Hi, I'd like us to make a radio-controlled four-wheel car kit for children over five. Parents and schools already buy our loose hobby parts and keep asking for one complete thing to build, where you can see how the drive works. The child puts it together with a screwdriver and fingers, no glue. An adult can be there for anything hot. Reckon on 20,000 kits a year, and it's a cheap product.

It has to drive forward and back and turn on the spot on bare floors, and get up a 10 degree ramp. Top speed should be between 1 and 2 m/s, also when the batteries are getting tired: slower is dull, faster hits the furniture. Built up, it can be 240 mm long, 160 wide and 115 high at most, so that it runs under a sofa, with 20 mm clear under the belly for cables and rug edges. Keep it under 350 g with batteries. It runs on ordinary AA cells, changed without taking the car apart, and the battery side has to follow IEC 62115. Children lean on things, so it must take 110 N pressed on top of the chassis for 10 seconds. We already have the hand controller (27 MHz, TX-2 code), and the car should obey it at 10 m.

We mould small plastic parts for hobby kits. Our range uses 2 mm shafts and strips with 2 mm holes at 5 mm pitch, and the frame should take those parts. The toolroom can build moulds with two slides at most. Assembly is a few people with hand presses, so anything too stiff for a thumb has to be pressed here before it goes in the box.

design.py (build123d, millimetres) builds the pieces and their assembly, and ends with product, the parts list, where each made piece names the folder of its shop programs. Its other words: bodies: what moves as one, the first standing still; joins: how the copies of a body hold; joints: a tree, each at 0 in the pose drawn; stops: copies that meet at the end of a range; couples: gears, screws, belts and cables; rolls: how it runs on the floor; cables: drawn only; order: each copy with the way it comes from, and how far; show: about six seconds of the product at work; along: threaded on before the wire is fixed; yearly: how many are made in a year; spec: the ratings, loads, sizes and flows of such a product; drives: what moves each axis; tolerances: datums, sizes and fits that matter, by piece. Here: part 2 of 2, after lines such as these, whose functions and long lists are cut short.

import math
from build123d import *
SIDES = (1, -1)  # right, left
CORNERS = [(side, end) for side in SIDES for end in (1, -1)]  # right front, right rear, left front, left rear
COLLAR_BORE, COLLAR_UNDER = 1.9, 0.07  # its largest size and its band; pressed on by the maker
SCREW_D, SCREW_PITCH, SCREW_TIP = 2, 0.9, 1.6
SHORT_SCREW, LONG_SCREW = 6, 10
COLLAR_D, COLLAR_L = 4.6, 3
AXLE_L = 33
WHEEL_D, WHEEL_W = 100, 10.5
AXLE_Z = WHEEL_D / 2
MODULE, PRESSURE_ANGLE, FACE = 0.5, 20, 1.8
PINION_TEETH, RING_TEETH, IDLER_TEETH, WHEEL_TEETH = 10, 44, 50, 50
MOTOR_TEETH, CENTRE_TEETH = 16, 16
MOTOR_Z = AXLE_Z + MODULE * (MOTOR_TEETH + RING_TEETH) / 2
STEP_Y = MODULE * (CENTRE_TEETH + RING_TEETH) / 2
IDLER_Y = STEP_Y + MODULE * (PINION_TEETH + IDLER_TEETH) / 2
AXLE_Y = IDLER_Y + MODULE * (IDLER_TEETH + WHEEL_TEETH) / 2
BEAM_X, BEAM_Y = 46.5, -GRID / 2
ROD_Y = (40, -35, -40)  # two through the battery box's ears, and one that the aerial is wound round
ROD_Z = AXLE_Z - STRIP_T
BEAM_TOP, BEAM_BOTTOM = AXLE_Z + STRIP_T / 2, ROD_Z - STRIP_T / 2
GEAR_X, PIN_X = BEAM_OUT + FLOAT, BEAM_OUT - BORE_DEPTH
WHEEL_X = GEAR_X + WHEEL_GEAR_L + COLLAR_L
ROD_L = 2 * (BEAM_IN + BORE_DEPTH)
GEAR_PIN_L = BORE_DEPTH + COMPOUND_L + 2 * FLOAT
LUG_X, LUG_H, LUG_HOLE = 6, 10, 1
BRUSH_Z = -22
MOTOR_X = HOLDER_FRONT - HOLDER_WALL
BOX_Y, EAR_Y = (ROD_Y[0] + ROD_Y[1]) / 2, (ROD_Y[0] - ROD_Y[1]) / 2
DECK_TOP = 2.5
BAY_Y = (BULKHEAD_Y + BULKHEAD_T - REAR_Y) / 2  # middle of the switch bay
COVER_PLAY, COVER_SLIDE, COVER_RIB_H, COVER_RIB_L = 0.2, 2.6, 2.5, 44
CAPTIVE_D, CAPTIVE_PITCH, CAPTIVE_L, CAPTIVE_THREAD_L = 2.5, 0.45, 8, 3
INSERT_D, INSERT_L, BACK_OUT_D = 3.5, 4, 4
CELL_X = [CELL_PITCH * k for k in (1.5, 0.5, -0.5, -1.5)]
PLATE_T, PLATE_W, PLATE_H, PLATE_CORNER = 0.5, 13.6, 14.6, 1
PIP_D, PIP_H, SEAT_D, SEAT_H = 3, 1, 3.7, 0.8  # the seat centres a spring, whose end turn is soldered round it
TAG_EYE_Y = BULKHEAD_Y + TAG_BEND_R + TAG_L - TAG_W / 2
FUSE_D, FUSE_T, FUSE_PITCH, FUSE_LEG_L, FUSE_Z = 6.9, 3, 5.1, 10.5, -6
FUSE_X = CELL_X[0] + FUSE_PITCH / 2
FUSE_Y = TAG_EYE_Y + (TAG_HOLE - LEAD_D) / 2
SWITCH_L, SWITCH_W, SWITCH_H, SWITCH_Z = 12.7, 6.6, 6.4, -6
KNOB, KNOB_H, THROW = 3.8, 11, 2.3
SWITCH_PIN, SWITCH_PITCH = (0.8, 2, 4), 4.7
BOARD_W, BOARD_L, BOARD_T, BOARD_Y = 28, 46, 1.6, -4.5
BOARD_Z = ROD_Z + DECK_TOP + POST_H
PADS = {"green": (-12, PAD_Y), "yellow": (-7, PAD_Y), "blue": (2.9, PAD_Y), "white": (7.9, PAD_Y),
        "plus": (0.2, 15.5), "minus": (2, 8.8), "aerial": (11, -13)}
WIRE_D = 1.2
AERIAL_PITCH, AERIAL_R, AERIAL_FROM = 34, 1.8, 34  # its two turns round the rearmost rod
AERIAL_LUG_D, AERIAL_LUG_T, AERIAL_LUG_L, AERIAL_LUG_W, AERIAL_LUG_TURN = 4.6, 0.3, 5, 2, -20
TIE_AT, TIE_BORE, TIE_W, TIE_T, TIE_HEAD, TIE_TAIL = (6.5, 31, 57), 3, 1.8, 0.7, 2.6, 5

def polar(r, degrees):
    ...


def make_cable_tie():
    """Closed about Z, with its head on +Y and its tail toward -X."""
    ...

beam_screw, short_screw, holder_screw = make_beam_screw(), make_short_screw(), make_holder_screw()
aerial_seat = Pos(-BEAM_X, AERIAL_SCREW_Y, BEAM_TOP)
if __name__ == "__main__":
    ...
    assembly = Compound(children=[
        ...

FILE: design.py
        aerial_seat * Pos(0, 0, AERIAL_LUG_T) * short_screw,  # Aerial screw-1
        Pos(TIE_AT) * Rot(90, 0, 0) * make_cable_tie(),  # Cable tie-1
    ])


def wire(finish, *points):
    return {"d": WIRE_D, "finish": finish, "through": [["frame", list(p)] for p in points]}


def pad(name):
    return (PADS[name][0], PADS[name][1] + BOARD_Y, BOARD_Z + BOARD_T)


def motor_lug(side, end):
    return (side * (MOTOR_X + BRUSH_Z), end * LUG_X, MOTOR_Z + LUG_H)


def cell_tag(x):
    return (x, BOX_Y + TAG_EYE_Y, ROD_Z + DECK_TOP + PLATE_T)


def fuse_leg():
    return (FUSE_X + FUSE_PITCH / 2, BOX_Y + FUSE_Y, ROD_Z + FUSE_Z + FUSE_LEG_L)


def switch_pin(k):
    return (k * SWITCH_PITCH, BOX_Y + BAY_Y, ROD_Z + SWITCH_Z + SWITCH_H + SWITCH_PIN[2])


def round_rod():
    """The aerial's way leftward round the rearmost rod, from its top, in eighths of a turn."""
    turns = [polar(AERIAL_R, 90 - 45 * k) for k in range(14)]
    return [(AERIAL_FROM - AERIAL_PITCH * k / 8, ROD_Y[2] + p.X, ROD_Z + p.Y) for k, p in enumerate(turns)]


def in_tie(right, up):
    """A wire's way through one quarter of the tie."""
    x, y, z = TIE_AT
    return [(x + right * TIE_BORE / 5, y + along * TIE_W, z + up * TIE_BORE / 5) for along in (-1, 1)]


def copies(name, *numbers):
    return [f"{name}-{n}" for n in numbers]


def made(name, material, finish, **more):
    return {name: {"folder": name.lower().replace(" ", "_"), "material": material, "finish": finish, **more}}


def hinge(name, side, x, y, z=AXLE_Z):
    """Every shaft turns positive the way that a wheel turns to roll the car forward."""
    return {"name": name, "type": "hinge", "on": "frame", "moves": name, "at": [side * x, y, z], "axis": [-1, 0, 0]}


def mesh(follows, drive, teeth, drive_teeth, *between):
    return {"follows": follows, "drive": drive, "ratio": -drive_teeth / teeth, "between": list(between)}


def push(names, way, travel):
    return {"put": names, "from": list(way), "travel": travel}


BLUE, GREEN, BLACK, WHITE, MILKY = "#1088dc plastic", "#50c872 plastic", "#28282e plastic", "#f4f5f7 plastic", "#cfd4de plastic"
RED, NAVY, YELLOW, TEAL = "#d8384a plastic", "#23459c plastic", "#f0d545 plastic", "#1f8a78 plastic"
STEEL, HARD_STEEL = "cold-heading steel C10C", "bolt steel 23MnB4"
MOTOR, SWITCH = "130 size brushed DC motor 6 V, 11500 rpm, 0.8 A stall, knurled shaft", "miniature slide switch, 3 A 28 V, 11 mm knob"
SHORT = f"TAPPING {SCREW_D}x{SHORT_SCREW}"
UP, DOWN = (0, 0, 1), (0, 0, -1)
SIDE_NAMES = {1: "right", -1: "left"}
CORNER_NAMES = [f"{SIDE_NAMES[side]} {'front' if end > 0 else 'rear'}" for side, end in CORNERS]
RATIO = RING_TEETH / MOTOR_TEETH * RING_TEETH / CENTRE_TEETH * WHEEL_TEETH / PINION_TEETH
MOTOR_RPM, MOTOR_RUNNING, MOTOR_STALL = 11500, 0.001, 0.0033  # on 6 V: running free, N m at 0.3 A, N m at 0.8 A
EFFICIENCY = 0.9 ** 4  # four meshes

bodies = {"frame": ["Battery box-1"], "switch": ["Switch knob-1"]}
joints = [{"name": "switch", "type": "slide", "on": "frame", "moves": "switch", "at": [0, BOX_Y + BAY_Y, ROD_Z + SWITCH_Z], "axis": [1, 0, 0],
           "range": [0, THROW], "holds_by": ["Switch knob-1", "Switch body-1"]}]
joins = [[f"Cell spring-{n}", plate, "solder"] for n, plate in enumerate([*copies("Link plate", 1, 2, 3), "Minus terminal-1"], 1)]
joins += [["Battery fuse-1", "Plus terminal-1", "solder"]]
joins += [[insert_name, "Battery box-1", "press"] for insert_name in copies("Cover insert", 1, 2)]  # set hot
joins += [[terminal, "Battery box-1", "stake"] for terminal in ("Plus terminal-1", "Minus terminal-1")]  # the tag is bent over the deck
couples = []
# The maker supplies chassis, geared strips, motor units (holder, motor, pinion) and wheel sets ready pressed; every press ends on a stop.
# The buyer drives screws and clamps the four inner axle collars.
order = [
    {"put": ["Battery box-1"]},
    push(copies("Cover insert", 1, 2), DOWN, 15),
    push(["Plus terminal-1"], DOWN, 30),
    push(["Battery fuse-1"], DOWN, 30),
    *[step for n, (plate, way) in enumerate(zip([*copies("Link plate", 1, 2, 3), "Minus terminal-1"], (1, -1, 1, -1)), 1) for step in (
        {"group": f"contact {n}", "steps": [{"put": [plate]}, push([f"Cell spring-{n}"], (0, way, 0), 5)]},
        push([f"@contact {n}"], DOWN, 30))],
    push(["Switch body-1", "Switch knob-1"], DOWN, 30),
    push(copies("Switch screw", 1, 2), DOWN, 20),
    push(["Receiver-1"], UP, 10),  # with its seven leads soldered in
    push(copies("Board screw", 1, 2), UP, 10),
    push(copies("Cross rod", 1, 2), (1, 0, 0), ROD_L),
    push(copies("Collar", 9, 10), (1, 0, 0), 20),
    push(copies("Collar", 11, 12), (-1, 0, 0), 20),
    push(["Screw strip-1"], (1, 0, 0), 15),
    push(["Cross rod-3"], (-1, 0, 0), 15),
    push(["Clamp strip-2"], (-1, 0, 0), 15),
]
for s, side in enumerate(SIDES, 1):
    name, out, front, rear = SIDE_NAMES[side], (side, 0, 0), 2 * s - 1, 2 * s
    upper, lower = [f"Clamp strip-{s}", f"Screw strip-{s}"][::side]
    rod_collars, pins = copies("Collar", 8 + front, 8 + rear), copies("Gear pin", front, rear, 4 + s)
    turning = [f"Motor rotor-{s}", *copies("Motor coil", *range(3 * s - 2, 3 * s + 1))]
    motor = [f"Motor can-{s}", f"Motor cap-{s}", *copies("Motor magnet", front, rear), *copies("Motor brush", front, rear), *turning]
    bodies[f"{name} motor"] = [*turning, f"Motor pinion-{s}"]
    bodies[f"{name} centre gear"] = [f"Centre gear-{s}"]
    joints += [hinge(f"{name} motor", side, MOTOR_X, 0, MOTOR_Z), hinge(f"{name} centre gear", side, GEAR_X + FACE, 0)]
    joins += [[f"Motor pinion-{s}", f"Motor rotor-{s}", "press"]]  # the shaft's knurl is left undrawn
    joins += [[f"Motor can-{s}", f"Motor holder-{s}", "press"]]  # between four crush ribs
    joins += [[f"Capacitor-{s}", brush_name, "solder"] for brush_name in copies("Motor brush", front, rear)]
    joins += [[c, r, "press"] for c, r in zip(rod_collars, copies("Cross rod", 1, 2))]
    joins += [[rod_name, lower, "press"] for rod_name in copies("Cross rod", 1, 2, 3)]
    joins += [[pin, upper, "press"] for pin in (*pins, *copies("Idler pin", front, rear))]
    for n in (front, rear):
        corner, end = CORNER_NAMES[n - 1], CORNERS[n - 1][1]
        on_axle = [f"Wheel gear-{n}", f"Wheel-{n}", f"Axle collar-{n}", f"Collar-{n}"]  # the axle collar's screw grips as a press does
        bodies[f"{corner} wheel"] = [f"Axle-{n}", *on_axle]
        bodies[f"{corner} idler"] = [f"Idler-{n}"]
        bodies[f"{corner} step gear"] = [f"Step gear-{n}"]
        joints += [hinge(f"{corner} wheel", side, BEAM_X, end * AXLE_Y), hinge(f"{corner} idler", side, GEAR_X + FACE / 2, end * IDLER_Y),
                   hinge(f"{corner} step gear", side, GEAR_X + FACE, end * STEP_Y)]
        joins += [[copy, f"Axle-{n}", "press"] for copy in on_axle] + [[f"Collar-{4 + n}", f"Idler pin-{n}", "press"]]
    couples += [
        mesh(f"{name} rear idler", f"{name} rear wheel", IDLER_TEETH, WHEEL_TEETH, f"Idler-{rear}", f"Wheel gear-{rear}"),
        mesh(f"{name} rear step gear", f"{name} rear idler", PINION_TEETH, IDLER_TEETH, f"Step gear-{rear}", f"Idler-{rear}"),
        mesh(f"{name} centre gear", f"{name} rear step gear", CENTRE_TEETH, RING_TEETH, f"Centre gear-{s}", f"Step gear-{rear}"),
        mesh(f"{name} motor", f"{name} centre gear", MOTOR_TEETH, RING_TEETH, f"Motor pinion-{s}", f"Centre gear-{s}"),
        mesh(f"{name} front step gear", f"{name} centre gear", RING_TEETH, CENTRE_TEETH, f"Step gear-{front}", f"Centre gear-{s}"),
        mesh(f"{name} front idler", f"{name} front step gear", IDLER_TEETH, PINION_TEETH, f"Idler-{front}", f"Step gear-{front}"),
        mesh(f"{name} front wheel", f"{name} front idler", WHEEL_TEETH, IDLER_TEETH, f"Wheel gear-{front}", f"Idler-{front}"),
    ]
    order += [
        {"group": f"{name} geared strip", "steps": [
            {"put": [upper]},
            push(copies("Idler pin", front, rear), out, 15),
            push(copies("Idler", front, rear), out, 10),
            push(copies("Collar", 4 + front, 4 + rear), out, 10),
            *[step for gear, pin in ((f"Centre gear-{s}", pins[2]), (f"Step gear-{front}", pins[0]), (f"Step gear-{rear}", pins[1])) for step in (
                {"group": f"{gear} on its pin", "steps": [{"put": [pin]}, push([gear], (-side, 0, 0), GEAR_PIN_L + 2)]},
                push([f"@{gear} on its pin"], out, 20))]]},
        push([f"@{name} geared strip"], UP, 25),
        push(copies("Beam screw", front, rear), (0, 0, side), 15),
        {"group": f"{name} motor unit", "steps": [
            {"put": [f"Motor holder-{s}"]},
            push(motor, (-side, 0, 0), 35),
            push([f"Motor pinion-{s}"], out, 10),  # flush with the shaft's end
            push([f"Capacitor-{s}"], UP, 10)]},
        push([f"@{name} motor unit"], UP, 25),
        push(copies("Holder screw", front, rear), DOWN, 10),
        # The axle bottoms in the wheel, the spacer stops on the hub and the gear on the spacer
        *[step for n in (front, rear) for step in (
            {"group": f"wheel set {n}", "steps": [
                {"put": [f"Wheel-{n}"]},
                *[push([copy], (-side, 0, 0), AXLE_L) for copy in (f"Axle-{n}", f"Collar-{n}", f"Wheel gear-{n}")]]},
            push([f"@wheel set {n}"], out, 30))],
        push(copies("Axle collar", front, rear), (-side, 0, 0), 10),  # up to a card that leaves the end float
    ]
order += [
    push(["Aerial lug-1"], UP, 10),
    push(["Aerial screw-1"], UP, 10),
    {"put": ["Cable tie-1"], "in_place": "tied"},  # once the leads are soldered to the lugs, which all stand open on top
    # Each cell goes in minus end first, and presses its spring back
    *[{"put": copies("Cell", *cells), "path": [[0, way * PIP_H, 0], [0, 0, -25]]} for cells, way in (((1, 3), -1), ((2, 4), 1))],
    {"put": ["Battery cover-1"], "path": [[0, COVER_SLIDE, 0], [0, 0, -15]]},
    push(copies("Cover screw", 1, 2), DOWN, 10),
]

product = {
    "name": "Radio-controlled four-wheel car kit",
    "yearly": 20000,
    "pieces": {
        **made("Wheel", "ABS", BLUE),
        **made("Clamp strip", "nylon (PA6-GF30)", BLUE),
        **made("Screw strip", "nylon (PA6-GF30)", BLUE),
        **made("Motor holder", "ABS", GREEN),
        **made("Battery box", "ABS", BLACK),
        **made("Battery cover", "ABS", BLACK),
        **made("Motor pinion", "acetal (POM)", WHITE),
        **made("Centre gear", "acetal (POM)", WHITE),
        **made("Step gear", "acetal (POM)", WHITE),
        **made("Idler", "acetal (POM)", WHITE),
        **made("Wheel gear", "acetal (POM)", WHITE),
        **made("Collar", "HDPE", MILKY),
        **made("Axle", HARD_STEEL, "nickel"),
        **made("Gear pin", STEEL, "nickel"),
        **made("Idler pin", STEEL, "nickel"),
        **made("Cross rod", HARD_STEEL, "nickel"),
        **made("Link plate", "steel DC01", "nickel"),
        **made("Plus terminal", "steel DC01", "nickel", set=True),
        **made("Minus terminal", "steel DC01", "nickel", set=True),
        **made("Cell spring", "spring steel", "nickel"),
        **made("Receiver", "FR4", "#a9623a plastic"),
        "Axle collar": {"bought": "shaft collar 2 mm with cross-head clamping screw M2", "material": "steel", "finish": "nickel", "grams": 1},
        "Motor can": {"bought": MOTOR, "material": "steel DC01", "finish": "zinc steel", "grams": 5.8},
        "Motor magnet": {"bought": MOTOR, "material": "ferrite", "finish": "dark grey", "grams": 2},
        "Motor cap": {"bought": MOTOR, "material": "PA6", "finish": "#ecd04a plastic", "grams": 0.8},
        "Motor brush": {"bought": MOTOR, "material": "phosphor bronze", "finish": "tin", "grams": 0.1},
        "Motor rotor": {"bought": MOTOR, "material": "steel", "finish": "steel", "grams": 4.6},
        "Motor coil": {"bought": MOTOR, "material": "copper", "finish": "copper", "grams": 0.5},
        "Capacitor": {"bought": "ceramic disc capacitor 100 nF 50 V", "finish": "#e08a58 plastic", "grams": 0.1},
        "Battery fuse": {"bought": "radial resettable fuse, holds 0.75 A, 16 V", "finish": "#d9b441 plastic", "grams": 0.3},
        "Cell": {"bought": "CELL AA", "grams": 23},
        "Switch body": {"bought": SWITCH, "material": "steel", "finish": "nickel", "grams": 0.9},
        "Switch knob": {"bought": SWITCH, "material": "PA6", "finish": "black plastic", "grams": 0.1},
        "Aerial lug": {"bought": "solder lug M2", "material": "brass C260", "finish": "tin", "grams": 0.05},
        "Cable tie": {"bought": "cable tie 1.8 x 60, trimmed", "material": "PA6", "finish": WHITE, "grams": 0.05},
        "Beam screw": {"bought": f"TAPPING {SCREW_D}x{LONG_SCREW}"},
        "Cover screw": {"bought": f"captive pan-head screw M{CAPTIVE_D}x{CAPTIVE_L}, waisted", "material": "steel", "finish": "nickel", "grams": 0.5,
                        "threads": [{"male": True, "d": CAPTIVE_D, "pitch": CAPTIVE_PITCH, "from": [0, 0, CAPTIVE_THREAD_L - CAPTIVE_L], "to": [0, 0, -CAPTIVE_L]}]},
        "Cover insert": {"bought": f"INSERT M{CAPTIVE_D}x{INSERT_L}"},
        "Switch screw": {"bought": SHORT},
        "Board screw": {"bought": SHORT},
        "Aerial screw": {"bought": SHORT, "finish": "blackened steel"},
        "Holder screw": {"bought": f"washer-head tapping screw PWA {SCREW_D}x{SHORT_SCREW}", "material": "steel", "finish": "nickel", "grams": 0.3,
                         "threads": [{"male": True, "d": SCREW_D, "pitch": -SCREW_PITCH, "from": [0, 0, 0], "to": [0, 0, -SHORT_SCREW]}]},
    },
    "tolerances": {"Collar": {"features": [{"at": [0, 0, COLLAR_L / 2], "d": COLLAR_BORE, "size": [-COLLAR_UNDER, 0]}]}},
    "bodies": bodies,
    "joins": joins,
    "joints": joints,
    "stops": [{"joint": "switch", "at": at, "between": ["Switch knob-1", "Switch body-1"]} for at in (0, THROW)],
    "couples": couples,
    # Each motor drives both wheels of its side; "speed" is that of the free-running motor, 1.6 m/s
    "drives": [{"joint": f"{SIDE_NAMES[side]} rear wheel", "by": [f"Motor can-{s}", f"Motor rotor-{s}"], "rated": round(MOTOR_RUNNING * RATIO * EFFICIENCY, 3),
                "peak": round(MOTOR_STALL * RATIO * EFFICIENCY, 3), "speed": round(6 * MOTOR_RPM / RATIO)} for s, side in enumerate(SIDES, 1)],
    "rolls": {"along": [0, 1, 0], "wheels": [[f"{corner} wheel", f"Wheel-{n}"] for n, corner in enumerate(CORNER_NAMES, 1)]},
    # Rails: 6 V from four AA cells, 0.5 to 0.7 A in a spin and 1.2 A with both motors stalled, through the 0.75 A resettable fuse at the
    # plus tag and the 3 A switch (red), back by the blue lead; 3.3 V at 12 mA from a Zener diode, for detector and decoder.
    # Left motor: half bridges Q1x and Q2x (4 A), green and yellow leads. Right motor: Q3x and Q4x, blue and white leads.
    # Each bridge has a resettable fuse that holds 0.35 A and trips by 0.75 A; a motor draws 0.3 A at its rating and 0.65 A jammed.
    # Each bridge also has a cut-out: above 0.4 A for 2 s, it stops its motor for 10 s.
    # Aerial: the long white wire, to the detector. The switch cuts both drives; with no signal the bridges short the motors.
    # There are no mechanical brakes and no sensors. Leads are 26 AWG, soldered at both ends.
    "cables": [
        wire(RED, fuse_leg(), (26.5, 34, 50.5), (21, 35, 50.5), (15, 33.5, 51), (9, 32.5, 51), switch_pin(1)),
        wire(RED, switch_pin(0), (-1.5, 33, 52), (-5.5, 35, 53), (-7.5, 39.5, 53), (-2, 42, 54), (4, 38.5, 56),
             *in_tie(-1, -1)[::-1], (3, 22, 56.5), (0.2, 14, 56.5), pad("plus")),
        wire(NAVY, cell_tag(CELL_X[3]), (-18, 29.5, 50.5), (-11, 27.5, 50.5), (-3, 28, 50), (6, 27.5, 50), (13, 30, 54), (13.5, 35.5, 55.5), (9.5, 37, 56),
             *in_tie(1, -1)[::-1], (6, 22, 56.5), (5.5, 12, 57), (5, 6, 57.5), (3, 4.3, 56), pad("minus")),
        wire(YELLOW, pad("yellow"), (-6.5, 10, 59), (-2, 7, 66), (6, 1, 71), (10, -6.5, 75), (8, -12.5, 77.5), (1.5, -14.5, 78.5), (-6, -11.5, 78.5),
             (-13, -4.5, 78.5), (-19, 2.5, 77.5), motor_lug(-1, 1)),
        wire(TEAL, pad("green"), (-11, 11, 59), (-5, 12, 66), (4, 10, 70), (10, 5, 73), (12.5, -3, 73), (9.5, -10, 73), (3, -13.5, 73.5),
             (-7.5, -12.5, 74.5), (-15, -10, 75.5), motor_lug(-1, -1)),
        wire(NAVY, pad("blue"), (3.3, 13, 57.5), (4.3, 22, 59.5), *in_tie(-1, 1), (7, 36, 61), (12, 37, 65), (20, 36.5, 68), (26.5, 32.5, 72), (30, 25, 75.5),
             (29, 13, 77), (28, 2, 77), motor_lug(1, -1)),
        wire(WHITE, pad("white"), (7.5, 13, 57.5), (6.5, 22, 59.5), *in_tie(1, 1), (13, 38, 61.5), (21, 40.5, 65.5), (29, 40.5, 69.5), (35.5, 35.5, 73), (38.5, 28.5, 76.5),
             (35.5, 19.5, 79), (28.5, 12, 80), motor_lug(1, 1)),
        wire(WHITE, pad("aerial"), (13.5, -17.5, 57), (22, -17.5, 57), (31, -17, 53.5), (37.5, -19, 47), (39.5, -26, 40.5), (39.5, -36, 39.5), (39, -42, 42.5),
             (37, -42, 46), *round_rod(), (-27, -43, 45.5), (-32, -40, 49.5), (-37, -33, 53.5), (-42.5, -29, BEAM_TOP + AERIAL_LUG_T + WIRE_D / 2)),
    ],
    "order": order,
    "show": [
        {"move": {"switch": THROW}, "seconds": 0.5},
        {"move": {"roll": 450}, "seconds": 1.5},
        {"move": {"roll": -300}, "seconds": 2.5},
        {"move": {"roll": 0}, "seconds": 1},
        {"move": {"switch": 0}, "seconds": 0.5},
    ],
    "spec": {"size": [2 * (WHEEL_X + WHEEL_W), 2 * AXLE_Y + WHEEL_D, WHEEL_D], "volts": 6,
             "grams": 290},
}
